We supply hand tools to sheet-metal workshops and service crews, who ask for a hand-operated blind rivet gun that reaches into corners.
They now carry two guns, one for open work and one for tight places, and we want one swivel-head gun to replace both.

1. It sets aluminium and steel blind rivets of 2.4, 3.2, 4.0 and 4.8 mm. The mandrels of the rivets we sell are at most 1.55, 2.0, 2.45 and 2.95 mm thick.
2. The strongest mandrel breaks at 6.5 kN. A pull of 8 kN must leave no lasting deformation.
3. That 6.5 kN should take at most 500 N, with both hands at the middle of the grips.
4. Each squeeze draws the mandrel at least 4.5 mm.
5. The nose works square to the handles and in line with them. It is changed by hand and stays where it is put.
6. Closed, it fits the crews' 300 mm long tray with the nose in either position. With the nose in the plane of the handles it is at most 42 mm thick, to work inside channels.
7. Mass is at most 1.0 kg.
8. Whatever is exchanged between rivet sizes, and anything needed to exchange it, travels on the gun.
9. The handles open by themselves after each squeeze, but stay shut in a bag. Broken mandrels come out without dismantling.
10. It is used in damp workshops and outdoors, among metal dust, with an occasional wipe and some grease.
11. We need 100,000 a year at a factory cost of 12 euros or less.
12. The maker is a general hand-tool factory with foundry, press shop, machining, heat treatment, moulding and finishing. Its regular suppliers cover forgings, extrusions, investment castings, powder metal, cold-formed parts, rubber, springs and standard hardware.

**Design reasoning**

## What one squeeze has to do

The hard case is the 4.8 mm steel rivet: 6.5 kN at the jaws, with 8 kN as overload. The 300 mm tray limits the handles, and the middle of the grip ends up about 160 mm from the lever's pivot. With 500 N there, the whole drive may act like one short arm of 500 × 160 / 6500 = 12.3 mm, before friction. A short arm saves force but costs stroke, so needs 3 and 4 pull against each other.

## Turning the nose without turning the force

| Joint | Result |
|---|---|
| Hinge across the tool | The drive force can swing the head, so each position needs a positive lock |
| Swivel along the handles | The nose turns round the handles' line but stays square to it, so it never points ahead |
| Swivel sloping at 45° | Half a turn takes the nose from square to in line; a push along the axis has almost no moment about it |

I take the sloping swivel. A light detent can then hold the head, because the pull doesn't try to turn it. Eight positions, 45° apart, include the two required.

## Getting the hand's force through the joint

A lever hooked straight to the jaws can't follow a turning head. A hydraulic link could, but it adds seals and a pump to a 12 euro tool. I push a rod through a hollow axle instead. The lever's crank pin is 14 mm from its pivot. The rod's ball presses a rocker 18.8 mm from the head's pivot, and the rocker's hooks lift the jaw case at 12.9 mm.

- Effective arm: 14 × 12.9 / 18.8 = 9.6 mm.
- Rod force at overload: 8 × 12.9 / 18.8 = 5.5 kN.
- Case travel over 42° of lever: 6.9 mm. With the thickest mandrels, pin play, jaw closing and tooth bite take about 1.65 mm, which leaves about 5.2 mm.

A crank of 17.6 mm would give the same draw with 33° of lever, but its arm of 12.1 mm would ask for about 490 N without friction and up to 600 N with it. The short crank pays for the lighter squeeze with 9° more opening. The lever's pivot stands close enough to the rod to keep it from rubbing in the axle.

At overload the rocker's pivot carries 12.5 kN on two 4.9 mm aluminium walls. Straight on the pin that would be 12,500 / (2 × 4.9 × 8.4) = 152 MPa against a yield near 160, and the hole edges would bed in. Two steel bushes 11 mm across, pressed into the head, lower it to 12,500 / (2 × 4.9 × 11) = 116 MPa.

The ball turns in its cup, so the drive works at every head position. Two roll pins behind the ball let the rod pull the rocker back. Opening ends when the jaw case lands on the barrel's floor, so linkage wear doesn't alter how far the jaws open.

## One pair of jaws for four mandrels

Two toothed jaws lie in a cone of 13° a side, so the pull wedges them tighter. Four screw-in nosepieces have bores of 1.8, 2.2, 2.7 and 3.2 mm. The larger the rivet, the further the nosepiece's inner tip reaches, and the wider it parts the jaws on opening. The largest opens them to 3.1 mm. A sprung pusher closes them again. Pusher and cross pin have holes of 3.5 and 4.2 mm, so a broken mandrel can also leave through the top of the head.

## A joint that is loose on purpose

The axle screws into the head and clamps the index washer there. Its flange turns in the body with 0.3 mm of end play, so tightening the axle can't clamp the swivel. The detent spring keeps the flange on its seat, which is also the way the load goes, so this play costs no stroke. At overload the hollow thread carries 5.5 kN / 49 mm² = 110 MPa.

The castings are 29 mm wide and the washer 28.5 mm, which keeps the joint inside the thickness limit.

## Handles that open, lock and carry the kit

A torsion spring lifts the lever. A wire loop on the upper grip passes under the lower one and locks the handles; a small squeeze frees it. Three spare nosepieces screw into the body's underside and the fourth sits in the nose. Their wrench pushes into a slot in the upper grip.

## Materials and processes at 100,000 a year

Mass decides the castings: zinc casts as well but weighs about 2.4 times as much as aluminium. Cost decides the pins: they are cold headed and left unground, with 0.12 mm of play, and I pay for that in stroke.

| Pieces | Material | Process and what it asks |
|---|---|---|
| Body, head | Aluminium A380 | Die cast, joint and bores machined, powder coated; draft, cored hollows, milling stock |
| Lever | Steel C45 | Blanked, pressed to a channel, hardened, powder coated; one thickness |
| Index washer, wrench | Steel C45 | Stamped, hardened; webs over one thickness |
| Axle, crank pin, cross pin, rod, jaw case | 42CrMo4 | Cold formed, machined where needed, hardened; no undercuts in the dies |
| Rocker | 42CrMo4 | Metal injection moulded, drilled, hardened; even walls |
| Jaws | Tool steel O1 | Metal injection moulded, hardened; a flat to stand on |
| Pusher, spring arbor, bushes | Sintered steel | Pressed along one axis |
| Nosepieces, pivot pins | 23MnB4 | Cold headed, thread or groove rolled, hardened, plated |
| Spring pin | C10C | Headed, zinc plated, riveted over |
| Springs, lock loop | Spring steel | Coiled or bent |
| Grips | TPE | Moulded on curved cores; soft enough to strip off |

Bought parts are two DIN 6799 clips, two ISO 8752 3 × 12 roll pins and a 4 mm ball.

## Order of assembly

1. Push the lower grip on, and press the bushes into the head. Pass the axle through the body, add detent spring, ball and washer, and screw the axle into the head with thread lock.
2. Fill the jaw case with jaws, pusher and spring, and close it with the cross pin. Lower it into the barrel, hook the rocker on and pin it.
3. Pin the rod to the lever and feed it through the axle into the rocker's cup.
4. With the lever held wide open, fit the return spring and its arbor, then the spring pin and lever pivot. Close the lever and drive in the roll pins.
5. Add the upper grip with its wrench, the loop and the nosepieces.

## Check against the brief

| Need | Verdict |
|---|---|
| 1 Rivets | Fit met: bores clear the thickest mandrels by 0.2 to 0.25 mm; setting to be tested. Steel rivets with mandrels thicker than the bores don't fit |
| 2 Pull, overload | 6.5 kN to be tested. At 8 kN the aluminium carries 116 MPa round the rocker's bushes and 8000 / 58 = 138 MPa under the nosepiece's hexagon, against a yield near 160; to be tested |
| 3 Hand force | 6500 × 9.6 / 160 = 390 N without friction, an estimated 410 to 495 N with it; to be tested |
| 4 Draw | 5.2 mm worked out for the thickest mandrels, about 4.6 mm for those 0.3 mm thinner; to be tested |
| 5 Nose positions | Positions met: both are indexed. Staying put isn't shown: the holding torque, about 0.2 Nm, yields to some 16 N sideways at the nose's tip; to be tested, with a stiffer detent spring if that is too little |
| 6 Size | Met: 286 mm long with the nose square, 292 mm in line; 36.5 mm thick over pin and clip |
| 7 Mass | Met: about 0.85 kg |
| 8 Kit on board | Met: four nosepieces and wrench |
| 9 Opening, lock, mandrels | Loop and passages provided; spring return and ejection to be tested |
| 10 Environment | To be tested; coated or greased, but with no seals |
| 11 Volume, cost | Processes suit 100,000; not costed. Cast aluminium, unground pins and a detent in place of a lock serve the aim |
| 12 Maker | Met: each process is in the factory or with its regular suppliers |

The hand force has little to spare, and it hangs on friction, which is still to be tested. So is the draw with thinner mandrels: one 0.3 mm thinner takes 0.15 / tan 13° = 0.65 mm of it. Handles long enough to ease the squeeze further don't fit the tray. The handles also open to about 162 mm across at mid-grip, nearly 175 mm with the pins' play, which is a long reach; crews have to try it before release, and if it is too long the lever's opening must be cut, which costs draw or force. The lever's pivot has no bushes, and reaching the jaws means taking out the head's pivot pin. The head's bushes cost two more parts, and the 8 kN pull has to be tested with them.

design.py (build123d, millimetres) builds the pieces and their assembly, and ends with product, the parts list, where each made piece names the folder of its shop programs. Its other words: bodies: what moves as one, the first standing still; joins: how the copies of a body hold; joints: a tree, each at 0 in the pose drawn; after: joints that move first; holds_by: the pair that keeps a setting, or hand, or load; flexible: thin and springy; stops: copies that meet at the end of a range; loops: pins that close a linkage; followers: pushed along until they touch; springs: their two ends; order: each copy with the way it comes from, and how far; show: about six seconds of the product at work; stands: false if it is held, hung or bolted down; set: formed after fitting; yearly: how many are made in a year; spec: the ratings, loads, sizes and flows of such a product; turn: leaves its place by turning; aside: pushed off its place meanwhile; tolerances: datums, sizes and fits that matter, by piece. Part 1 of 2:

FILE: design.py
"""Swivel-head hand riveter for blind rivets of 2.4 to 4.8 mm. The origin is the tip of the nose."""
from functools import cache
from math import asin, atan2, cos, degrees, radians, sin, sqrt, tan

from build123d import *


# Castings
WIDTH = 29  # body and head
DRAFT, CORE_DRAFT, EDGE = 1.5, 1.2, 1
STOCK = 0.8  # on the faces that are milled
BODY_POCKET, NECK_POCKET, HEAD_POCKET = 22, 14, 21.2  # between the walls
BOSS_H, LEVER_BOSS, ROCKER_BOSS = 1.5, 16, 17  # round the pivot pins

# Swivel: places are given along its axis (toward the lever) and across it (upward)
JOINT, JOINT_ANGLE, JOINT_HALF = Vector(43.5, 61), 45, 24.3
INDEX_T, END_PLAY = 1, 0.3  # the washer between the faces and its play; the detent spring keeps the flange on its seat
GAP = INDEX_T + END_PLAY
AXLE_D, AXLE_THREAD, AXLE_PITCH, RUN_OUT, AXLE_BORE = 16, 14, 1, 1.5, 10  # M14 x 1
FLANGE_D, FLANGE_ROOM, FLANGE_T, FLANGE_SEAT = 21.2, 21.5, 3, 11
SINK_D, SINK_DEPTH = 14.5, 1  # in the head, for the thread's run-out
DRIVE_SLOT, DRIVE_DEPTH = 2.5, 1.5  # for the screwdriver
INDEX_D, INDEX_R, INDEX_HOLE, INDEX_COUNT = 28.5, 11.25, 3, 8
PEG_D, PEG_H, PEG_R, PEG_ANGLE, PEG_HOLE, PEG_DEPTH = 1.8, 0.6, 10, 22.5, 2, 1.5
BALL_D, BALL_HOLE, BALL_DEPTH = 4, 4.1, 8.5
DETENT_SPRING = {"wire": 0.6, "outer": 3.8, "active_coils": 5, "free_length": 7.6}

# Head
HEAD_FRONT, HEAD_TOP, HEAD_CHIN, CHIN_END, HEAD_BOTTOM, HEAD_HEEL, HEAD_ROUND = -11, 78.5, 38, 9.5, 26.2, 12.7, 8
HEAD_WALL, HEAD_FLOOR, FLOOR_SLOPE = 11.5, 37.5, 26  # the sloping wall at its boss; the pocket's floor at the barrel
HEAD_SKIN, WINDOW_END, CORES_MEET = 4.5, 20, 46  # the sloping wall beside its boss; the opening on top
BARREL_D, NOSE_D, NOSE_Z, NOSE_CONE = 21, 15.5, 6.5, 7
BORE_D, BORE_FLOOR = 15, 15  # the jaw case lands on this floor and ends the opening

# Body and its handle
BODY_TOP, BODY_BOTTOM, BODY_FLOOR, BODY_WALL = 101.4, 44, 4.5, 6
RIB_X, RIB_L = 113, 7  # where the lever lands
PAD_R, RIB_GAP = 5, 14.8  # two pads round the spring pin keep the coil clear of the lever's walls
BELLY = [((160, 48), 60), ((128.5, BODY_BOTTOM), 20)]  # corners of the side view, with their radii
BACK = [((69.5, BODY_TOP), 14), ((106, 76), 60), ((143, 65), 100)]
NECK, NECK_RUN = -75, 6  # across the swivel's axis: where the body narrows to the handle
HANDLE_CENTRE, HANDLE_R, HANDLE_H, HANDLE_W, HANDLE_END = Vector(171, -167), 232, 17, 22, 25.6
HANDLE_FLANGE, HANDLE_WEB, HANDLE_TAPER = 3.5, 4, 1.8
STORE_X, STORE_PITCH, STORE_Z, STORE_D = 88.5, 17, 41, 11.5

# Lever
SHEET, LEVER_W, LEVER_BEND = 2.5, 21, 4
HEEL_TOP = 160.5  # where the deep part of its walls ends
LEVER_CENTRE, LEVER_R, LEVER_H, LEVER_RISE, LEVER_END = Vector(170, -220), 318, 12, 6, 18.6
WEB_START, LEVER_HEEL, KINK_RUN = Vector(76, 97.5), Vector(116, 69.5), 15
OPEN, SQUEEZE, UNHOOK = 39, 3, 1.5  # degrees from the locked lever: open, shut, and enough to free the loop
EAR_R = 8  # round the pivot

# Pins
LEVER_PIVOT, ROCKER_PIVOT, SPRING_PIN = Vector(54.5, 90), Vector(12.5, 56.5), Vector(77.5, 61)
PLAY = 0.12  # of the hardened, unground pins, ball and jaws, which run in molybdenum grease
PIN_D, PIN_HEAD, PIN_HEAD_H = 8.5, 11.5, 1.5
BUSH_D, BUSH_L, BUSH_PRESS = 11, 5.1, 0.03  # in the head's walls, to spread the rocker's load; larger than their holes by the last
PIN_GROOVE, PIN_CLIP, PIN_CLIP_D = 7, 0.9, 14  # DIN 6799 7
RIVET_D, RIVET_HEAD, RIVET_HEAD_H = 4, 5.6, 1.8

# Linkage
CRANK_ARM, CRANK_LEAD, TAIL_ARM = 14, 19.5, 18.8  # the lead is in degrees past square to the swivel's axis, when locked
CRANK_D, CRANK_L = 8, 21.6  # the body's walls keep this pin in
ROD_D, EYE_D, EYE_W, NECK_D, NECK_L, NECK_BLEND, NECK_FLARE = 7, 14, 8, 5, 7, 1.5, 2
CUP_D, CUP_MOUTH, CUP_H, CUP_BLOCK = 7, 10.4, 6, 13  # takes the rod's ball
ROLL_D, ROLL_L, ROLL_WALL, ROLL_CHAMFER, ROLL_SLOT = 3, 12, 0.6, 0.6, 0.36  # ISO 8752 3 x 12 as fitted (3.3 to 3.5 free), behind the ball
ROCKER_W, FORK, FORK_DRAFT, HUB_R, DIMPLE_D, DIMPLE_DEPTH = 21, 14.7, 0.6, 10.5, 9, 3
HOOK_D, HOOK_DEPTH, UPPER_LIP, LOWER_LIP, HOOK_ANGLE = 7, 12, 3, 2, 24  # the hook's mouth rises by this angle, so that the pull seats the pin
CROSS_D, CROSS_HOLE, SEAT_D, SEAT_DEPTH = 10, 4.2, 8.6, 1.2

# Jaws
CASE_BORE, CASE_MOUTH, CASE_LIP, CONE, CASE_END = 11, 6, 6.5, 13, 9.5
CASE_PLAY = 0.6  # in the barrel, so that the case can follow the hooks' arc
JAW_L, JAW_OUT, JAW_R, JAW_GAP, JAW_FLAT, JAW_SLIDE = 11.5, 1, 4.4, 0.1, 0.1, 4.6
BEVEL, BEVEL_X, WEDGE = 45, 2.3, 30  # the nosepiece parts the jaws at their tips, the pusher at their backs
BITE_R, BITE_DEPTH, TOOTH_PITCH, TOOTH_H, FIRST_TOOTH = 1.6, 0.6, 0.8, 0.25, 1.2  # all teeth lie within the case's cone
JAW_SPARE = 0.15  # the open jaws clear the thickest mandrel by this
PUSHER_D, PUSHER_L, COLLAR_T, WEDGE_D, STEM_D, STEM_L, PUSHER_BORE = 10.7, 9, 3.5, 7.5, 6.5, 6, 3.5
JAW_SPRING = {"wire": 0.8, "outer": 8.4, "active_coils": 6, "free_length": 24}

# Nosepieces: size of the blind rivet -> bore, diameter of the face, thickest mandrel (ISO 15977; the usual steel rivets have the same)
NOSEPIECES = {2.4: (1.8, 5.8, 1.55), 3.2: (2.2, 6.5, 2), 4.0: (2.7, 7.5, 2.45), 4.8: (3.2, 8, 2.95)}
HEX, HEX_H = 10, 2.5
NOSE_THREAD, NOSE_PITCH, THREAD_END, RELIEF_D, RELIEF_L = 6, 0.75, 14, 5, 1.2  # M6 x 0.75
TIP_D, TIP_CONE, TIP_LAND = 4.8, 35, 0.15  # steeper than the jaws' bevel, so that only its rim bears

# Return spring, lock loop, wrench
COIL_WIRE, COIL_R, COIL_TURNS, COIL_PITCH = 2.5, 9, 4, 2.55
UPPER_LEG, LOWER_LEG, COIL_PRELOAD = 68, 40, 72
ARBOR_D, ARBOR_BORE, ARBOR_L, COIL_LEAN = 14.7, 4.2, 13.8, 80  # the legs press the coil onto its arbor that way
LEG_DROP = 0.65  # the upper leg lies in the lever's round corner
LOOP_PIVOT, LOOP_WIRE, LOOP_SHOULDER, LOOP_BEND, LOOP_SWING = Vector(264, 66.8), 2.5, 50, 3, 80
LOOP_RANGE = [-25, 110]  # from grip to grip
LUG_R, LUG_W = 5.2, 8
LUG_HOLE = 2.3  # tight on the wire, so that the loop stays where it is put
WRENCH_BEND, WRENCH_SLOPE, WRENCH_CRANK = Vector(146.5, 76.3), 31, 18
WRENCH_T, WRENCH_W, WRENCH_HEAD, WRENCH_NECK, WRENCH_SHANK, WRENCH_R = 1.5, 11, 18, 23, 31, 3

# Grips: degrees along the handle, height above and below its middle, width, lean
GRIP_TIGHT, SLOT_TIGHT = 0.3, 0.15  # a side on the handles and the wrench's edges, and on its thickness; like the widths
BARB_R, BARB_H, BARB_BACK = 2.5, 0.8, 3  # a bead in each grip drops into a notch so many degrees from the handle's end
UPPER_ROWS = [(-3.1, 10.7, 12.3, 28, 1), (-2.35, 12.4, 12.7, 29, 1), (-1.6, 10.7, 12, 28.5, 0), (-0.7, 8.8, 11, 27, 0), (0.6, 8.5, 9.9, 26, 0),
              *[(angle, 8.5, 8.8, 26, 0) for angle in (2.5, 5, 8, 11, 14)], (17, 8.5, 8.5, 26, 0), (19.3, 8.5, 8.2, 26, -6)]
LOWER_ROWS = [(-3.9, 11, 16.3, 30.5, 6), (-3, 11, 17.5, 31, 5), (-2, 11, 16.5, 30.5, 3), (-1, 11, 13.5, 29, 1), (0.5, 11, 11.7, 27.5, 0), (3, 11, 11.3, 27, 0),
              (7, 11, 11.3, 27, 0), (11, 11, 11.1, 27, 0), (15, 11, 10.7, 27, 0), (19, 11, 10.2, 27, 0), (23, 11, 9.7, 27, 0), (26.5, 11, 9.1, 27, -4)]


def polar(length, angle):
    return Vector(length * cos(radians(angle)), length * sin(radians(angle)))


def bearing(v):
    return degrees(atan2(v.Y, v.X))


def on_axis(along, across=0):
    return JOINT + polar(along, JOINT_ANGLE) + polar(across, JOINT_ANGLE + 90)


def at(point, y=0):
    """A point of the side view, in space."""
    return Vector(point.X, y, point.Y)


SWIVEL = Plane(at(JOINT), x_dir=at(polar(1, JOINT_ANGLE + 90)), z_dir=at(polar(1, JOINT_ANGLE)))
WRENCH = Plane(at(WRENCH_BEND), x_dir=at(polar(1, WRENCH_SLOPE)), z_dir=at(polar(1, WRENCH_SLOPE + 90)))
KINK = LEVER_CENTRE + polar(LEVER_R, 90 + LEVER_RISE) - polar(KINK_RUN, LEVER_RISE)
STORES = [STORE_X + i * STORE_PITCH for i in range(3)]

# The linkage, locked: the rod runs from the lever's crank pin, close to the swivel's axis, to the rocker's tail
ROD_TRAVEL = CRANK_ARM * (sin(radians(CRANK_LEAD)) + sin(radians(OPEN - CRANK_LEAD)))
TAIL_LEAD = degrees(asin(ROD_TRAVEL / 2 / TAIL_ARM))  # half of the rocker's swing
CRANK, TAIL = LEVER_PIVOT + polar(CRANK_ARM, JOINT_ANGLE - 90 - CRANK_LEAD), ROCKER_PIVOT + polar(TAIL_ARM, JOINT_ANGLE - 90 - TAIL_LEAD)
ROD_L, HOOK_ARM = (CRANK - TAIL).length, ROCKER_PIVOT.X / cos(radians(TAIL_LEAD))
STROKE = 2 * HOOK_ARM * sin(radians(TAIL_LEAD))  # from open to locked; the squeeze adds 0.5
CASE_Z, LIFT_Z = BORE_FLOOR + STROKE, ROCKER_PIVOT.Y + STROKE / 2
CASE_D, CASE_L = BORE_D - CASE_PLAY, LIFT_Z + CASE_END - CASE_Z
CROSS_R, ROD_BALL_R = (CROSS_D - PLAY) / 2, (CUP_D - PLAY) / 2
SEAT = CROSS_R - SEAT_DEPTH
ROLL_Y = (NECK_D + ROLL_D) / 2 + 0.1
ROLL_Z = sqrt(((CUP_D + ROLL_D) / 2) ** 2 - ROLL_Y**2)
PUSHER_Z = CASE_Z + JAW_L - JAW_OUT - JAW_R * tan(radians(WEDGE))
JAW_SPRING["fitted_length"] = LIFT_Z - SEAT - PUSHER_Z - PUSHER_L
SHOULDER = INDEX_T - GAP / 2
BALL_AT = SHOULDER + sqrt(BALL_D**2 - INDEX_HOLE**2) / 2
BALL_TOP = BALL_AT + sqrt(BALL_D**2 - (DETENT_SPRING["outer"] - 2 * DETENT_SPRING["wire"]) ** 2) / 2
DETENT_SPRING["fitted_length"] = GAP / 2 + BALL_DEPTH - BALL_TOP
PIN_GRIP = WIDTH + 2 * BOSS_H
PIN_GROOVE_AT, CLIP_PLAY = PIN_GRIP + 0.5, 0.05


def rounded(corners, sketch):
    """Rounds the sketch's corner nearest to each (point, radius)."""
    for point, radius in corners:
        if radius:
            fillet(sketch.vertices().sort_by_distance(Vector(point))[0], radius)


def outline(*corners):
    """A face through (point, corner radius) pairs."""
    with BuildSketch() as sketch:
        with BuildLine():
            Polyline([Vector(point) for point, _ in corners], close=True)
        make_face()
        rounded(corners, sketch)
    return sketch.sketch


def turned(*profile):
    """A solid of revolution about z, through (radius, z) or (radius, z, corner radius)."""
    with BuildPart() as piece:
        with BuildSketch(Plane.XZ):
            add(outline(*[(p[:2], p[2] if len(p) > 2 else 0) for p in profile]))
        revolve(axis=Axis.Z)
    return piece.part


def drafted(z, width, low, high):
    """The room between a pocket's walls: so wide at height z, opening from low toward high."""
    half = [width / 2 + (h - z) * tan(radians(CORE_DRAFT)) * (1 if high > low else -1) for h in (low, high)]
    with BuildPart() as room:
        with BuildSketch(Plane.YZ):
            add(outline(((-half[0], low), 0), ((half[0], low), 0), ((half[1], high), 0), ((-half[1], high), 0)))
        extrude(amount=300, both=True)
    return room.part


def near_half(side, thickness):
    """A side view, thickened from the parting plane toward -y, with draft."""
    with BuildPart() as half:
        extrude(side, thickness, dir=(0, 0, 1))
        draft(half.faces().filter_by(Axis.Z, reverse=True), Plane.XY, DRAFT)
    return half.part.rotate(Axis.X, 90)


def rim(faces):
    """The edges round a patch of faces, off the parting plane."""
    edges = [edge for face in faces for edge in face.edges()]
    return [edge for edge in edges if edges.count(edge) == 1 and edge.center().Y < -0.1]


def pin_bosses(point, diameter):
    with BuildPart() as bosses:
        with Locations(Plane(at(point), z_dir=(0, 1, 0))):
            half, r = WIDTH / 2, diameter / 2
            add(turned((0, -half - BOSS_H), (r - 0.8, -half - BOSS_H, 0.8), (r, -half), (r, half), (r - 0.8, half + BOSS_H, 0.8), (0, half + BOSS_H)))
    return bosses.part


# ---------------------------------------------------------------- body
def on_handle(radius, angle):
    return HANDLE_CENTRE + polar(radius, 90 - angle)


@cache
def body_blank(tight=0):
    """The solid outside of the body and its handle."""
    face, inner = GAP / 2 - STOCK, HANDLE_R - HANDLE_H
    toe, brow = on_axis(face, (BODY_BOTTOM - on_axis(face).Y) * sqrt(2)), on_axis(face, JOINT_HALF + 0.4)
    end = on_handle(inner + HANDLE_TAPER, HANDLE_END), on_handle(HANDLE_R, HANDLE_END)
    corners = [(on_handle(inner, 0), 0), *BELLY, (toe, 6), (brow, 2.5), (brow + Vector(1, 1) * (BODY_TOP - brow.Y), 4), *BACK, (on_handle(HANDLE_R, 0), 0)]
    with BuildPart() as blank:
        with BuildSketch(mode=Mode.PRIVATE) as side:
            with BuildLine():
                Polyline([Vector(point) for point, _ in corners])
                CenterArc(HANDLE_CENTRE, HANDLE_R, 90, -HANDLE_END)
                TangentArc(on_handle(inner, 0), end[0], tangent=(1, 0))
                Line(*end)
            make_face()
            rounded(corners + [(point, 5) for point in end], side)
        add(near_half(side.sketch, WIDTH / 2 - tight))
        with BuildSketch(SWIVEL):  # the neck
            Polygon((NECK + NECK_RUN, WIDTH - HANDLE_W / 2 - tight), (NECK - NECK_RUN, HANDLE_W / 2 - tight), (-300, HANDLE_W / 2 - tight - HANDLE_TAPER), (-300, WIDTH), align=None)
        extrude(amount=200, mode=Mode.SUBTRACT)
        fillet(rim(blank.faces().filter_by(lambda f: f.normal_at().Y < -0.8)), EDGE)
        mirror(about=Plane.XZ)
        with Locations(Plane(at(on_handle(HANDLE_R + BARB_R - BARB_H, HANDLE_END - BARB_BACK)), z_dir=(0, 1, 0))):
            add(turned((0, -WIDTH / 2), (BARB_R + 0.4, -WIDTH / 2), (BARB_R, 0), (BARB_R + 0.4, WIDTH / 2), (0, WIDTH / 2)), mode=Mode.SUBTRACT)
    return blank.part


@cache
def body_core():
    # The pocket for lever and spring; it draws out along the swivel's axis
    floor, wall, seat = BODY_BOTTOM + BODY_FLOOR, GAP / 2 + BODY_WALL, FLANGE_SEAT + 0.4
    top = LEVER_PIVOT + (Vector(RIB_X, LEVER_HEEL.Y - 0.1) - LEVER_PIVOT).rotate(Axis.Z, -SQUEEZE)
    with BuildPart() as ribs:
        with BuildSketch(Plane.XZ):
            add(outline((top, 0), (top - polar(RIB_L, -SQUEEZE), 0), (top - Vector(RIB_L + 26, 25), 0), (top - Vector(24, 25), 0)))  # the lever closes on these
            add(link(SPRING_PIN, PAD_R, SPRING_PIN - polar(20, JOINT_ANGLE), PAD_R + 1))
        extrude(amount=WIDTH / 2, both=True)
        add(drafted(top.Y, RIB_GAP, 30, 100), mode=Mode.SUBTRACT)
        with BuildSketch(SWIVEL.offset(40)):  # the walls thicken toward the neck
            add(outline(((NECK - 10, WIDTH / 2 - 1.5), 0), ((NECK - 10, NECK_POCKET / 2), 0), ((NECK + 7, NECK_POCKET / 2), 6), ((NECK + 26, WIDTH / 2 - 1.5), 0)))
            mirror(about=Plane.XZ)
        extrude(amount=50, taper=CORE_DRAFT)
    with BuildPart() as boss:  # round the axle and the detent
        with BuildSketch(SWIVEL):
            add(link(Vector(0, 0), FLANGE_ROOM / 2 + 2.1, Vector(-INDEX_R, 0), BALL_D + 0.6))
        extrude(amount=seat, taper=3)
        fillet(boss.faces().sort_by(Axis(SWIVEL.origin, SWIVEL.z_dir))[-1].edges(), 1)
    with BuildPart() as core:
        with BuildSketch(Plane.XZ):
            front, back = on_axis(wall, (floor - on_axis(wall).Y) * sqrt(2)), on_axis(0, NECK)
            back += Vector(1, 1) * (floor - back.Y)
            add(outline((on_axis(wall, JOINT_HALF + 3), 0), (front, 3), (back, 4), (back + polar(110, JOINT_ANGLE - 2), 0), (on_axis(110, JOINT_HALF + 6), 0)))
        extrude(amount=WIDTH / 2, both=True)
        add(drafted(LEVER_HEEL.Y, BODY_POCKET, 40, 200), mode=Mode.INTERSECT)
        fillet(core.edges().filter_by(lambda e: abs(e.center().Y) > 5 and e.center().Z < 90), 2.5)
        add(ribs.part, mode=Mode.SUBTRACT)
        add(boss.part, mode=Mode.SUBTRACT)
        with Locations(SWIVEL):
            add(turned((0, -2), (AXLE_D / 2 - 0.7, -2), (AXLE_D / 2 - 0.35, seat), (0, seat)))
    return core.part


@cache
def body_casting():
    with BuildPart() as body:
        add(body_blank())
        add(pin_bosses(LEVER_PIVOT, LEVER_BOSS))
        with Locations([(x, 0, STORE_Z) for x in STORES]):
            boss = BODY_BOTTOM - STORE_Z
            add(turned((0, -STOCK), (STORE_D / 2 - 0.2, -STOCK), (STORE_D / 2 + 0.5, boss + 0.1, 1), (STORE_D / 2 + 2, boss + 0.4), (0, boss + 0.4)))
        with BuildSketch(Plane.XZ.offset(WIDTH / 2)):  # the handle is an I in section
            with Locations(HANDLE_CENTRE):
                Circle(HANDLE_R - HANDLE_FLANGE)
            with Locations(HANDLE_CENTRE + Vector(HANDLE_TAPER, 0)):
                Circle(HANDLE_R - HANDLE_H + HANDLE_FLANGE, mode=Mode.SUBTRACT)
            start = NECK - NECK_RUN + 1
            add(outline((on_axis(40, start), 0), (on_axis(110, start), 0), (on_handle(260, HANDLE_END - 1), 0), (on_handle(190, HANDLE_END - 1), 0)), mode=Mode.INTERSECT)
            fillet(vertices(), 1.5)
        flute = extrude(amount=(HANDLE_WEB - WIDTH) / 2, taper=3, mode=Mode.PRIVATE)
        flute = flute.fillet(0.7, flute.edges().group_by(Axis.Y)[-1])
        add([flute, flute.mirror(Plane.XZ)], mode=Mode.SUBTRACT)
        add(body_core(), mode=Mode.SUBTRACT)
    return body.part


def make_body():
    up = (Align.CENTER, Align.CENTER, Align.MIN)
    with BuildPart() as body:
        add(body_casting())
        split(bisect_by=SWIVEL.offset(GAP / 2))
        with Locations(SWIVEL):
            Cylinder(AXLE_D / 2, FLANGE_SEAT + 1, align=up, mode=Mode.SUBTRACT)
            with Locations((0, 0, FLANGE_SEAT)):
                Cylinder(FLANGE_ROOM / 2, 8, align=up, mode=Mode.SUBTRACT)
            with Locations((-INDEX_R, 0, GAP / 2)):
                Cylinder(BALL_HOLE / 2, BALL_DEPTH, align=up, mode=Mode.SUBTRACT)
        with BuildSketch(Plane.XY.offset(STORE_Z)):
            with Locations([(x, 0) for x in STORES]):
                Circle(STORE_D / 2 + 1)
        extrude(amount=-2, mode=Mode.SUBTRACT)
        with Locations([(x, 0, STORE_Z) for x in STORES]):
            Cylinder(NOSE_THREAD / 2, 10, align=up, mode=Mode.SUBTRACT)
        with BuildSketch(Plane.XZ):
            with Locations(LEVER_PIVOT):
                Circle(PIN_D / 2)
            with Locations(SPRING_PIN):
                Circle(RIVET_D / 2)
        extrude(amount=WIDTH, both=True, mode=Mode.SUBTRACT)
    return body.part

# ---------------------------------------------------------------- head
@cache
def head_cores():
    # The hollows, which draw out upward and downward
    wall, skin, shelf, window = -GAP / 2 - HEAD_WALL, -GAP / 2 - HEAD_SKIN, CORES_MEET, WINDOW_END
    heel, peak, r = on_axis(-GAP / 2 - HEAD_HEEL, -JOINT_HALF), on_axis(skin, 20.5), AXLE_THREAD / 2
    with BuildPart() as top:  # for jaw case and rocker
        with BuildSketch(Plane.XY.offset(HEAD_FLOOR - 6)):
            front, half = -BORE_D / 2 - 0.15, HEAD_POCKET / 2
            add(outline(((front, -half), 4), ((window, -half), 1), ((window, half), 1), ((front, half), 4)))
        extrude(amount=80, taper=-CORE_DRAFT)
        split(bisect_by=Plane((0, 0, HEAD_FLOOR), z_dir=at(polar(1, 90 - FLOOR_SLOPE))))
        add(turned((0, 9.5), (1.8, 9.5), (2.1, BORE_FLOOR + 0.5), (BORE_D / 2 - 1, BORE_FLOOR + 0.5), (BORE_D / 2 - 0.3, shelf + 1), (0, shelf + 1)))
    with BuildPart() as boss:  # for the axle's thread
        with BuildSketch(Plane.XZ):
            add(outline((on_axis(skin + 1, r + 2.1 + skin - wall), 0), (on_axis(wall, r + 0.8), 1), (on_axis(wall, -r - 2.5), 1), (on_axis(skin + 1, -r - 3.5), 0)))
        extrude(amount=WIDTH / 2, both=True)
        add(drafted(shelf, AXLE_THREAD + 3, 30, 90), mode=Mode.INTERSECT)
    with BuildPart() as bottom:  # for the rocker's tail
        with BuildSketch(Plane.XZ):
            add(outline(((11, -10), 0), ((12.2, shelf), 0), ((window - 2.5, shelf), 0), ((window - 2, peak.Y), 0), (peak, 1),
                        (on_axis(skin, HEAD_HEEL - HEAD_SKIN - JOINT_HALF + 0.3), 1.5), (heel, 0), ((heel.X + 1, -10), 0)))
        extrude(amount=WIDTH / 2, both=True)
        add(drafted(peak.Y, HEAD_POCKET, 90, -20), mode=Mode.INTERSECT)
        add(boss.part, mode=Mode.SUBTRACT)
        add(lead(wall, 1))
    return top.part, bottom.part, lead(STOCK - GAP / 2, -1)


def lead(face, way):
    """An upright blade that cores the axle's hole from one end."""
    half = 4.2
    tip = on_axis(face + way * (2 * half - 0.4), way * half)
    with BuildPart() as blade:
        with BuildSketch(Plane.XZ):
            add(outline((tip, 0.8), (on_axis(face - way, way * half), 0), (on_axis(face - way, -way * (half + 1)), 0)))
        extrude(amount=3.4, both=True)
        add(drafted(tip.Y, 6.4, tip.Y + way, tip.Y - way * 20), mode=Mode.INTERSECT)
    return blade.part


@cache
def head_casting():
    face = STOCK - GAP / 2
    heel = on_axis(face, -JOINT_HALF)
    with BuildPart() as head:
        add(near_half(outline(((HEAD_FRONT, HEAD_CHIN), 0), ((CHIN_END, HEAD_BOTTOM), 6), (heel - Vector(1, 1) * (heel.Y - HEAD_BOTTOM), 5), (heel, 1.8),
                              (on_axis(face, (HEAD_TOP - on_axis(face).Y) * sqrt(2)), 5), ((HEAD_FRONT, HEAD_TOP), 0)), WIDTH / 2))
        fillet(head.edges().group_by(Axis.Y)[0].sort_by(Axis.X)[0], HEAD_ROUND)
        fillet(rim(head.faces().filter_by(lambda f: abs(f.normal_at().Z) < 0.001 and f.center().X < JOINT.X and f.center().Y < -1)), EDGE)
        mirror(about=Plane.XZ)
        r = BARREL_D / 2
        add(turned((0, NOSE_Z), (NOSE_D / 2, NOSE_Z, 1.5), (r, NOSE_Z + NOSE_CONE, 4), (r, HEAD_CHIN + 2), (0, HEAD_CHIN + 2)))
        add(pin_bosses(ROCKER_PIVOT, ROCKER_BOSS))
        add(head_cores(), mode=Mode.SUBTRACT)
    return head.part


def make_head():
    with BuildPart() as head:
        add(head_casting())
        split(bisect_by=SWIVEL.offset(-GAP / 2), keep=Keep.BOTTOM)
        add(turned((0, 0), (NOSE_THREAD / 2, 0), (NOSE_THREAD / 2, BORE_FLOOR), (BORE_D / 2, BORE_FLOOR), (BORE_D / 2, CORES_MEET + 1), (0, CORES_MEET + 1)), mode=Mode.SUBTRACT)
        with Locations(SWIVEL.offset(-GAP / 2)):
            CounterBoreHole(AXLE_THREAD / 2, SINK_D / 2, SINK_DEPTH, HEAD_WALL + 1)
            with PolarLocations(PEG_R, 2, PEG_ANGLE):
                Hole(PEG_HOLE / 2, PEG_DEPTH)
        with BuildSketch(Plane.XZ):
            with Locations(ROCKER_PIVOT):
                Circle(BUSH_D / 2)
        extrude(amount=WIDTH, both=True, mode=Mode.SUBTRACT)
    return head.part


# ---------------------------------------------------------------- lever and grips
def on_lever(radius, angle):
    return LEVER_CENTRE + polar(radius, 90 - angle)


def lever_form(inset, *front):
    """The solid that the channel wraps, from its front corners to past its end; inset from the outside."""
    corners = [(on_lever(LEVER_R, -LEVER_RISE), 0), (KINK, 40), *front, ((Vector(front[-1][0]).X, 20), 0), ((290, 20), 0), (on_lever(LEVER_R, LEVER_END + 4), 0)]
    with BuildPart() as form:
        with BuildSketch(Plane.XZ) as side:
            with BuildLine():
                Polyline([Vector(point) for point, _ in corners])
                CenterArc(LEVER_CENTRE, LEVER_R, 90 + LEVER_RISE, -LEVER_RISE - LEVER_END - 4)
            make_face()
            rounded(corners, side)
            if inset:
                offset(amount=-inset)
        extrude(amount=LEVER_W / 2 - inset, both=True)
        back = form.faces().filter_by(lambda f: f.normal_at().Z > 0.5)
        fillet(back.edges().filter_by(lambda e: abs(e.center().Y) > 1), LEVER_BEND + SHEET - inset)
    return form.part


def lever_side():
    """The trimmed outline of the channel's walls."""
    inner, neck = LEVER_R - LEVER_H, WEB_START - Vector(0, LEVER_BEND + SHEET + 1.5)
    corners = [(on_lever(inner, 0), 0), ((HEEL_TOP, on_lever(inner, 0).Y), 25), (LEVER_HEEL, 6), ((CRANK.X, LEVER_HEEL.Y), 0), (LEVER_PIVOT, 0), ((LEVER_PIVOT.X + 5, LEVER_PIVOT.Y + 6), 0),
               (neck - Vector(7, 0), 3), (neck, 2), ((neck.X, 110), 0), (on_lever(LEVER_R + 20, LEVER_END), 0), (on_lever(inner, LEVER_END), 0)]
    with BuildSketch() as side:
        with BuildLine():
            Polyline([Vector(point) for point, _ in corners])
            CenterArc(LEVER_CENTRE, inner, 90, -LEVER_END)
        make_face()
        rounded(corners + [(on_lever(inner, LEVER_END), 3)], side)
        add(link(LEVER_PIVOT, EAR_R, CRANK, CRANK.Y - LEVER_HEEL.Y))
        with Locations(on_lever(inner - BARB_R + BARB_H, LEVER_END - BARB_BACK)):
            Circle(BARB_R, mode=Mode.SUBTRACT)
    return side.sketch


def link(a, ra, b, rb):
    """Two circles and the land between their tangents."""
    lean = degrees(asin((ra - rb) / (b - a).length))
    left, right = bearing(b - a) + 90 - lean, bearing(b - a) - 90 + lean
    with BuildSketch() as shape:
        with BuildLine():
            CenterArc(a, ra, left, 180 + 2 * lean)
            CenterArc(b, rb, right, 180 - 2 * lean)
            for angle in (left, right):
                Line(a + polar(ra, angle), b + polar(rb, angle))
        make_face()
    return shape.sketch


LEVER_FRONT = ((KINK + (WEB_START - KINK) * 2, 0),)


def make_lever():
    with BuildPart() as lever:
        add(lever_form(0, *LEVER_FRONT))
        with BuildSketch(Plane.XZ):  # the ears stay flat above the bend
            with Locations(LEVER_PIVOT):
                Rectangle(2 * (WEB_START.X - LEVER_PIVOT.X - 3), 30)
        extrude(amount=LEVER_W / 2, both=True)
        add(lever_form(SHEET, *LEVER_FRONT), mode=Mode.SUBTRACT)
        with Locations(at(LEVER_PIVOT)):
            Box(2 * (WEB_START.X - LEVER_PIVOT.X - 2), LEVER_W - 2 * SHEET, 40, mode=Mode.SUBTRACT)
        with BuildSketch(Plane.XZ):
            add(lever_side())
            with Locations(LEVER_PIVOT):
                Circle(PIN_D / 2, mode=Mode.SUBTRACT)
            with Locations(CRANK):
                Circle(CRANK_D / 2, mode=Mode.SUBTRACT)
        extrude(amount=LEVER_W, both=True, mode=Mode.INTERSECT)
    return lever.part


def grip_outside(centre, radius, rows, top_r, bottom_r, end_r):
    """A loft along a handle's arc; its sections are crowned for draft."""
    with BuildPart() as grip:
        for angle, above, below, width, lean in rows:
            plane = Plane(at(centre + polar(radius, 90 - angle)), x_dir=(0, 1, 0), z_dir=at(polar(1, -angle - lean)))
            half, crown = width / 2, width / 2 * tan(radians(3))
            with BuildSketch(plane):
                add(outline(((0, -below), 0), ((half, crown - below), bottom_r), ((half, above - crown), top_r), ((0, above), 0), ((-half, above - crown), top_r), ((-half, crown - below), bottom_r)))
        loft()
        front, *_, back = grip.faces().sort_by(Axis.X)
        fillet(back.edges(), end_r)
        fillet(grip.faces().sort_by(Axis.X)[0].edges(), 1.8)
    return grip.part


@cache
def upper_grip_room():
    # For the lever, with a lipped slot that grips the wrench
    with BuildPart() as room:
        add(lever_form(GRIP_TIGHT, *LEVER_FRONT))
        with BuildSketch(Plane.XZ):
            add(lever_side())
        extrude(amount=LEVER_W, both=True, mode=Mode.INTERSECT)
        with Locations(WRENCH):
            Box(17, LEVER_W - 2 * SHEET - 1, 2 * WRENCH_T + 3.4, align=(Align.MIN, Align.CENTER, Align.CENTER), mode=Mode.SUBTRACT)
            with Locations((0, 0, WRENCH_T / 2)):
                Box(WRENCH_SHANK, WRENCH_W - 2 * GRIP_TIGHT, WRENCH_T - SLOT_TIGHT, align=(Align.MIN, Align.CENTER, Align.CENTER))
                Box(WRENCH_SHANK - 8, WRENCH_W / 2, 6, align=(Align.MIN, Align.CENTER, Align.MIN))
    return room.part


@cache
def upper_grip_outside():
    with BuildPart() as grip:
        add(grip_outside(LEVER_CENTRE, LEVER_R - LEVER_H / 2, UPPER_ROWS, 7.5, 4.2, 4))
        with Locations(Plane(at(LOOP_PIVOT + Vector(0, 1.5)), z_dir=(0, 1, 0))):  # lug for the lock loop
            add(turned((0, -LUG_W / 2), (LUG_R - 0.2, -LUG_W / 2, 1), (LUG_R, 0), (LUG_R - 0.2, LUG_W / 2, 1), (0, LUG_W / 2)))
        with Locations(Plane(at(LOOP_PIVOT), z_dir=(0, 1, 0))):
            Cylinder(LUG_HOLE / 2, LUG_W, mode=Mode.SUBTRACT)
    return grip.part


def make_upper_grip():
    with BuildPart() as grip:
        add(upper_grip_outside())
        add(upper_grip_room(), mode=Mode.SUBTRACT)
    return grip.part


@cache
def lower_grip_outside():
    return grip_outside(HANDLE_CENTRE, HANDLE_R - HANDLE_H / 2, LOWER_ROWS, 5.3, 6, 5)


def make_lower_grip():
    with BuildPart() as grip:
        add(lower_grip_outside())
        add(body_blank(GRIP_TIGHT), mode=Mode.SUBTRACT)
    return grip.part


# ---------------------------------------------------------------- swivel
AXLE_TIP, AXLE_TOP = -GAP / 2 - HEAD_WALL, FLANGE_SEAT + FLANGE_T
JOURNAL_R, BLANK_R = (AXLE_D - PLAY) / 2, (AXLE_THREAD - 0.65 * AXLE_PITCH) / 2
AXLE_PROFILE = [(0, AXLE_TOP), (FLANGE_D / 2, AXLE_TOP, 0.5), (FLANGE_D / 2, FLANGE_SEAT, 0.2), (JOURNAL_R, FLANGE_SEAT, 0.2), (JOURNAL_R, SHOULDER),
                (BLANK_R, SHOULDER, 0.4), (BLANK_R, SHOULDER - RUN_OUT), (AXLE_THREAD / 2, SHOULDER - RUN_OUT),
                (AXLE_THREAD / 2, AXLE_TIP + 0.6), (AXLE_THREAD / 2 - 0.7, AXLE_TIP), (0, AXLE_TIP)]


def make_axle():
    # Along z, from the middle of the joint
    with BuildPart() as axle:
        add(turned(*AXLE_PROFILE))
        Hole(AXLE_BORE / 2)
        with Locations((0, 0, AXLE_TOP)):
            Box(2 * FLANGE_D, DRIVE_SLOT, 2 * DRIVE_DEPTH, mode=Mode.SUBTRACT)
    return axle.part


def make_index_washer():
    with BuildPart() as washer:
        with BuildSketch():
            Circle(INDEX_D / 2)
            Circle(AXLE_THREAD / 2 + 0.1, mode=Mode.SUBTRACT)
            with PolarLocations(INDEX_R, INDEX_COUNT):
                Circle(INDEX_HOLE / 2, mode=Mode.SUBTRACT)
        extrude(amount=INDEX_T)
        with PolarLocations(PEG_R, 2, PEG_ANGLE):  # half-sheared pegs key it to the head
            Cylinder(PEG_D / 2, 2 * PEG_H)
            with Locations((0, 0, INDEX_T)):
                Cylinder(PEG_D / 2 - 0.05, 2 * PEG_H, mode=Mode.SUBTRACT)
    return washer.part


def make_ball():
    with BuildPart() as ball:
        Sphere(BALL_D / 2)
    return ball.part


def coil(spring):
    # Drawn as a tube of its fitted length
    with BuildPart() as tube:
        with BuildSketch():
            Circle(spring["outer"] / 2)
            Circle(spring["outer"] / 2 - spring["wire"], mode=Mode.SUBTRACT)
        extrude(amount=spring["fitted_length"])
    return tube.part


def make_detent_spring():
    return coil(DETENT_SPRING)


# ---------------------------------------------------------------- linkage
def grooved(shank, groove, start, clip):
    """The profile of a shank's end, with a groove for a DIN 6799 clip."""
    end = start + clip + CLIP_PLAY + 1.7 * clip
    return [(shank / 2, start), (groove / 2, start), (groove / 2, start + clip + CLIP_PLAY), (shank / 2, start + clip + CLIP_PLAY), (shank / 2, end, 0.3), (0, end)]


PIN_PROFILE = [(0, -PIN_HEAD_H), (PIN_HEAD / 2, -PIN_HEAD_H, 0.8), (PIN_HEAD / 2, 0, 0.2), ((PIN_D - PLAY) / 2, 0, 0.2), *grooved(PIN_D - PLAY, PIN_GROOVE, PIN_GROOVE_AT, PIN_CLIP)]
RIVET_HEAD_PROFILE = [(0, -RIVET_HEAD_H), (RIVET_HEAD / 2, -RIVET_HEAD_H, RIVET_HEAD_H - 0.1), (RIVET_HEAD / 2, 0), (RIVET_D / 2 - 0.07, 0, 0.2)]
CROSS_END = [(CROSS_R, CASE_D / 2, 0.3), ((HOOK_D - PLAY) / 2, CASE_D / 2, 0.2), ((HOOK_D - PLAY) / 2, ROCKER_W / 2, 0.3), (0, ROCKER_W / 2)]
CROSS_START = [(r, -z, *corner) for r, z, *corner in reversed(CROSS_END)]
CRANK_PROFILE = [(0, -CRANK_L / 2), ((CRANK_D - PLAY) / 2, -CRANK_L / 2, 0.3), ((CRANK_D - PLAY) / 2, CRANK_L / 2, 0.3), (0, CRANK_L / 2)]


def make_pivot_pin():
    return turned(*PIN_PROFILE)


def make_bush():
    # Along z, from its outer end; the rounded end leads it into the head
    r = (BUSH_D + BUSH_PRESS) / 2
    return turned((PIN_D / 2, 0), (r, 0), (r, BUSH_L, 0.2), (PIN_D / 2, BUSH_L))


def make_spring_pin():
    # Its tail is riveted over
    return turned(*RIVET_HEAD_PROFILE, (RIVET_HEAD_PROFILE[-1][0], WIDTH), (RIVET_HEAD / 2, WIDTH), (RIVET_HEAD / 2, WIDTH + 1.2, 1), (0, WIDTH + 1.2))


def make_crank_pin():
    # Through the lever's walls and the rod's eye
    return turned(*CRANK_PROFILE)


def rod_section():
    """Half of it: ball, neck, shank and the knob that is flattened to an eye."""
    with BuildSketch() as half:
        add(outline(((0, 0), 0), ((NECK_D / 2, 0), 0), ((NECK_D / 2, NECK_L), NECK_BLEND), ((ROD_D / 2, NECK_L + NECK_FLARE), 0), ((ROD_D / 2, ROD_L), 0), ((0, ROD_L), 0)))
        Circle(ROD_BALL_R)
        with Locations((0, ROD_L)):
            Circle(EYE_D / 2)
        split(bisect_by=Plane.YZ)
        rounded([((NECK_D / 2, ROD_BALL_R), NECK_BLEND), ((ROD_D / 2, ROD_L - EYE_D / 2), NECK_BLEND)], half)
    return half.sketch


def make_rod():
    # Along z, from the middle of its ball to its eye
    with BuildPart() as rod:
        with BuildSketch(Plane.XZ):
            add(rod_section())
        revolve(axis=Axis.Z)
        Box(2 * EYE_D, EYE_W, 3 * ROD_L, mode=Mode.INTERSECT)
        with Locations((0, 0, ROD_L)):
            Cylinder(CRANK_D / 2, EYE_D, rotation=(90, 0, 0), mode=Mode.SUBTRACT)
    return rod.part


def make_cross_pin():
    # Along y, with thin ends for the hooks; the jaw spring sits in its flat seat and keeps the mandrel's hole along z
    with BuildPart() as pin:
        add(turned(*CROSS_START, *CROSS_END), rotation=(90, 0, 0))
        with Locations((0, 0, CROSS_R)):
            CounterBoreHole(CROSS_HOLE / 2, SEAT_D / 2, SEAT_DEPTH)
    return pin.part


def fork_room(start, end):
    """The room between the rocker's cheeks, from x = start to end; it opens upward and downward."""
    wide = FORK / 2 + 40 * tan(radians(FORK_DRAFT))
    with BuildPart() as room:
        with BuildSketch(Plane.YZ.offset(start)):
            Polygon((FORK / 2, 0), (wide, 40), (-wide, 40), (-FORK / 2, 0), (-wide, -40), (wide, -40), align=None)
        extrude(amount=end - start)
    return room.part


def rocker_blank():
    # One fork about its pivot: the tail lies along x, with the cup for the rod's ball open toward z
    tail, r, arm = Vector(TAIL_ARM, 0), CUP_BLOCK / 2, 270 - JOINT_ANGLE
    seat, mouth, up = polar(HOOK_ARM, arm), polar(1, arm - HOOK_ANGLE), polar(HOOK_D / 2, arm - HOOK_ANGLE - 90)
    upper, lower, chin = seat + mouth * UPPER_LIP, seat + mouth * LOWER_LIP, seat + polar(HOOK_DEPTH, arm + 90)
    with BuildSketch() as block:
        with BuildLine():
            FilletPolyline((TAIL_ARM + r, 0), (TAIL_ARM + r - 0.2, CUP_H), (TAIL_ARM - r + 0.2, CUP_H), (TAIL_ARM - r, 0), radius=0.8)
            CenterArc(tail, r, 180, 180)
        make_face()
    with BuildPart() as room:
        add(fork_room(-2 * TAIL_ARM, 2 * TAIL_ARM))
        with BuildSketch(Plane.XZ):
            add(block.sketch)
        extrude(amount=ROCKER_W, both=True, mode=Mode.SUBTRACT)
    with BuildPart() as rocker:
        with BuildSketch(Plane.XZ):
            Circle(HUB_R)
            add(block.sketch)
            add(outline((polar(HUB_R, 76), 0), (polar(HUB_R, arm - 90), 0), (upper + up * 2.2, 2), (upper + up, 0.8), (seat + up, 0), (seat - up, 0), (lower - up, 0.6),
                        (chin + polar(4, arm - 50), 3), (chin - polar(2, arm), 5), ((TAIL_ARM, -r), 0), ((TAIL_ARM, CUP_H), 0)))
            with Locations(seat):
                Circle(HOOK_D / 2, mode=Mode.SUBTRACT)
            Circle(PIN_D / 2, mode=Mode.SUBTRACT)
        extrude(amount=ROCKER_W / 2, both=True)
        add(room.part, mode=Mode.SUBTRACT)
        with Locations(at(tail)):
            Sphere(CUP_D / 2, mode=Mode.SUBTRACT)
            add(turned((0, 0), (CUP_D / 2, 0), (CUP_MOUTH / 2, CUP_H), (0, CUP_H)), mode=Mode.SUBTRACT)
        with Locations([Plane(at(tail, side * ROCKER_W / 2), z_dir=(0, -side, 0)) for side in (1, -1)]):  # keeps the walls even
            add(turned((0, 0), (DIMPLE_D / 2, 0), (DIMPLE_D / 2 - 0.5, DIMPLE_DEPTH, 1), (0, DIMPLE_DEPTH)), mode=Mode.SUBTRACT)
    return rocker.part


def make_rocker():
    with BuildPart() as rocker:
        add(rocker_blank())
        with Locations([(TAIL_ARM, side * ROLL_Y, ROLL_Z) for side in (1, -1)]):
            Cylinder(ROLL_D / 2, CUP_BLOCK + 1, rotation=(0, 90, 0), mode=Mode.SUBTRACT)
    return rocker.part

def make_roll_pin():
    # Along z, about its middle, with its slot toward -y
    with BuildPart() as pin:
        Cylinder(ROLL_D / 2, ROLL_L)
        chamfer(pin.edges().filter_by(GeomType.CIRCLE), ROLL_CHAMFER, ROLL_WALL / 2)
        Hole(ROLL_D / 2 - ROLL_WALL)
        with Locations((0, -ROLL_D / 2)):
            Box(ROLL_SLOT, ROLL_D, ROLL_L, mode=Mode.SUBTRACT)
    return pin.part

def e_clip(groove, outside, thickness):
    with BuildPart() as clip:
        with BuildSketch():
            Circle(outside / 2)
            Circle(groove / 2, mode=Mode.SUBTRACT)
            Rectangle(outside, 0.87 * groove, align=(Align.MIN, Align.CENTER), mode=Mode.SUBTRACT)
        extrude(amount=thickness)
    return clip.part


# ---------------------------------------------------------------- jaws and nosepieces
def cone_z(diameter):
    return (diameter - CASE_MOUTH) / 2 / tan(radians(CONE))


CASE_OUTSIDE = [(CASE_D / 2, 0, 1.2), (CASE_D / 2, CASE_L, 0.4), (CASE_BORE / 2, CASE_L)]
CASE_CONE = [(d / 2, cone_z(d)) for d in (CASE_BORE, CASE_LIP)]


def make_jaw_case():
    # Along z, from its mouth
    with BuildPart() as case:
        add(turned((CASE_LIP / 2, 0), *CASE_OUTSIDE, *CASE_CONE))
        with Locations((0, 0, CASE_L - CASE_END)):
            Cylinder(CROSS_D / 2, 2 * CASE_D, rotation=(90, 0, 0), mode=Mode.SUBTRACT)
    return case.part


def jaw_back():
    """The cone that a jaw's back lies on, longer than the jaw."""
    mouth, slope = (CASE_MOUTH - PLAY) / 2, tan(radians(CONE))
    with BuildPart() as back:
        add(turned((0, -2 * JAW_OUT), (mouth - 2 * JAW_OUT * slope, -2 * JAW_OUT), (JAW_R, (JAW_R - mouth) / slope), (JAW_R - 0.1, JAW_L), (0, JAW_L)))
        split(bisect_by=Plane.YZ.offset(JAW_GAP / 2))
        split(bisect_by=Plane((mouth - JAW_FLAT, 0, 0), z_dir=(-1, 0, slope)))  # a flat, so that it lies on two lines
    return back.part


def make_jaw():
    # On the +x side of the case's axis, z = 0 at the case's mouth
    crests = [FIRST_TOOTH + i * TOOTH_PITCH for i in range(round(JAW_L / TOOTH_PITCH))]
    teeth = [point for z in crests for point in ((BITE_R, z), (BITE_R + TOOTH_H, z + TOOTH_PITCH / 4))]
    with BuildPart() as jaw:
        add(jaw_back())
        split(bisect_by=Plane.XY.offset(-JAW_OUT))
        split(bisect_by=Plane((BEVEL_X, 0, -JAW_OUT), z_dir=(tan(radians(BEVEL)), 0, 1)))  # rides on the nosepiece's rim
        split(bisect_by=Plane((JAW_R, 0, JAW_L - JAW_OUT), z_dir=(tan(radians(WEDGE)), 0, -1)))  # bears on the pusher's wedge
        with Locations((BITE_DEPTH - BITE_R, 0)):
            add(turned((0, -JAW_OUT), (BITE_R, -JAW_OUT), *teeth, (0, teeth[-1][1])), mode=Mode.SUBTRACT)
    return jaw.part


def make_pusher():
    # Along z, from the ridge of its wedge
    with BuildPart() as pusher:
        for diameter, low, high in ((WEDGE_D, 0.2, PUSHER_L), (PUSHER_D, PUSHER_L - COLLAR_T, PUSHER_L), (STEM_D, PUSHER_L, PUSHER_L + STEM_L)):
            with BuildSketch(Plane.XY.offset(low)):
                Circle(diameter / 2)
            extrude(amount=high - low)
        Hole(PUSHER_BORE / 2)
        for side in (1, -1):
            split(bisect_by=Plane((0, 0, 0), z_dir=(-side * tan(radians(WEDGE)), 0, 1)))
    return pusher.part


def make_jaw_spring():
    return coil(JAW_SPRING)


def nosepiece_ends(size):
    """The profiles of the nose and of the inner tip, which reaches so far that the open jaws just clear the mandrel."""
    bore, face, mandrel = (d / 2 for d in NOSEPIECES[size])
    rim, spread = bore + TIP_LAND, mandrel + JAW_SPARE / 2 - BITE_DEPTH
    lift = (spread - PLAY / 2) / tan(radians(CONE))  # rim and wedge press the jaws out against the cone
    tip = round(BORE_FLOOR - JAW_OUT + lift + (BEVEL_X + spread - rim) * tan(radians(BEVEL)), 1)
    return ([(0, 0), (face, 0, 0.3), (face + 0.6, NOSE_Z - HEX_H)],
            [(NOSE_THREAD / 2, THREAD_END - 0.6), (TIP_D / 2, THREAD_END + 0.2), (TIP_D / 2, tip - (TIP_D / 2 - rim) / tan(radians(TIP_CONE))), (rim, tip), (0, tip)])


def make_nosepiece(size):
    nose, tip = nosepiece_ends(size)
    with BuildPart() as nosepiece:
        add(turned(*nose, (RELIEF_D / 2, NOSE_Z), (RELIEF_D / 2, NOSE_Z + RELIEF_L), (NOSE_THREAD / 2, NOSE_Z + RELIEF_L), *tip))
        with BuildSketch(Plane.XY.offset(NOSE_Z - HEX_H)):
            RegularPolygon(HEX / 2, 6, major_radius=False)
        extrude(amount=HEX_H)
        Hole(NOSEPIECES[size][0] / 2)
    return nosepiece.part


# ---------------------------------------------------------------- wire and strip
COIL_AT = SPRING_PIN + polar(COIL_R - (COIL_WIRE + ARBOR_D) / 2, COIL_LEAN)


def leg_angle(length, side, point, slope):
    """The angle at which a leg of the return spring reaches the line through point; side 1 is the upper leg."""
    height = (point - COIL_AT).dot(polar(1, slope + 90))
    return slope + degrees(asin(height / sqrt(length**2 + COIL_R**2)) - side * atan2(COIL_R, length))


WEB_SLOPE = bearing(KINK - WEB_START)
UPPER_ANGLE = leg_angle(UPPER_LEG, 1, KINK - Vector(0, SHEET + COIL_WIRE / 2 + LEG_DROP), LEVER_RISE)
LOWER_ANGLE = leg_angle(LOWER_LEG, -1, Vector(0, BODY_BOTTOM + BODY_FLOOR + COIL_WIRE / 2), 0)
COIL_WRAP = 360 * COIL_TURNS + 180 + LOWER_ANGLE - UPPER_ANGLE
COIL_W = COIL_PITCH * COIL_WRAP / 360
LOWER_ROOT, UPPER_ROOT = COIL_AT + polar(COIL_R, LOWER_ANGLE - 90), COIL_AT + polar(COIL_R, UPPER_ANGLE + 90)
LOWER_TIP, UPPER_TIP = at(LOWER_ROOT + polar(LOWER_LEG, LOWER_ANGLE), -COIL_W / 2), at(UPPER_ROOT + polar(UPPER_LEG, UPPER_ANGLE), COIL_W / 2)


def make_return_spring():
    # One leg lies on the body's floor and one under the lever's back
    # The close-wound coil is drawn as a ring
    with BuildPart() as spring:
        with Locations(Plane(at(COIL_AT), z_dir=(0, 1, 0))):
            inner, outer, half = COIL_R - COIL_WIRE / 2, COIL_R + COIL_WIRE / 2, (COIL_W + COIL_WIRE) / 2
            add(turned((inner, -half), (outer, -half), (outer, half), (inner, half)))
        for root, tip in ((LOWER_ROOT, LOWER_TIP), (UPPER_ROOT, UPPER_TIP)):
            leg = at(root, tip.Y) - tip
            with BuildSketch(Plane(tip, z_dir=leg)):
                Circle(COIL_WIRE / 2 - 0.01)
            extrude(amount=leg.length)
    return spring.part


def make_spring_arbor():
    # Keeps the coil square on its pin
    with BuildPart() as arbor:
        Cylinder(ARBOR_D / 2, ARBOR_L)
        Hole(ARBOR_BORE / 2)
    return arbor.part


LOOP_W = LOWER_ROWS[-1][3] + LOOP_WIRE + 0.6
LOOP_L = (LOOP_PIVOT - HANDLE_CENTRE).length - (HANDLE_R - HANDLE_H / 2 - (LOWER_ROWS[-2][2] + LOWER_ROWS[-3][2]) / 2) + LOOP_WIRE / 2 - 0.1
LOOP_HALF = [(0.5, 0, 0), (LUG_W / 2 + 2, 0, LOOP_BEND), (LOOP_W / 2, -(LOOP_W / 2 - LUG_W / 2 - 2) * tan(radians(LOOP_SHOULDER)), 2 * LOOP_BEND), (LOOP_W / 2, -LOOP_L, 7.5)]
LOOP_CORNERS = LOOP_HALF + [(-x, y, r) for x, y, r in reversed(LOOP_HALF)]


def make_lock_loop():
    """Flat, hanging from the x axis."""
    with BuildPart() as loop:
        with BuildLine() as path:
            FilletPolyline([corner[:2] for corner in LOOP_CORNERS], radius=[corner[2] for corner in LOOP_CORNERS[1:-1]])
        with BuildSketch(Plane.YZ.offset(LOOP_CORNERS[0][0])):
            Circle(LOOP_WIRE / 2)
        sweep(path=path.wire())
    return loop.part


def wrench_head():
    """The flat end with the jaws, from the bend toward -x."""
    centre = 6 - WRENCH_NECK
    with BuildSketch() as head:
        with Locations((centre, 0)):
            Circle(WRENCH_HEAD / 2)
        Rectangle(-centre, WRENCH_W, align=(Align.MAX, Align.CENTER))
        fillet(head.vertices().filter_by_position(Axis.X, centre + 1, -1), 8)
        with Locations((centre - 5, 0)):  # fits the nosepieces' hexagon
            RectangleRounded(17, HEX + 0.3, 3.5, mode=Mode.SUBTRACT)
        fillet(head.vertices().group_by(Axis.X)[0], 0.8)
    return head.sketch


def wrench_shank():
    with BuildSketch() as shank:
        Rectangle(WRENCH_SHANK, WRENCH_W, align=(Align.MIN, Align.CENTER))
        fillet(shank.vertices().group_by(Axis.X)[-1], 3)
    return shank.sketch


def make_wrench():
    """The shank lies along +x on z = 0; the head is cranked up."""
    pivot = Axis((0, 0, WRENCH_T + WRENCH_R), (0, 1, 0))
    with BuildPart() as wrench:
        extrude(wrench_shank(), WRENCH_T)
        revolve(wrench.faces().sort_by(Axis.X)[0], pivot, WRENCH_CRANK)
        extrude(wrench_head().rotate(pivot, WRENCH_CRANK), WRENCH_T, dir=at(polar(1, 90 - WRENCH_CRANK)))
    return wrench.part
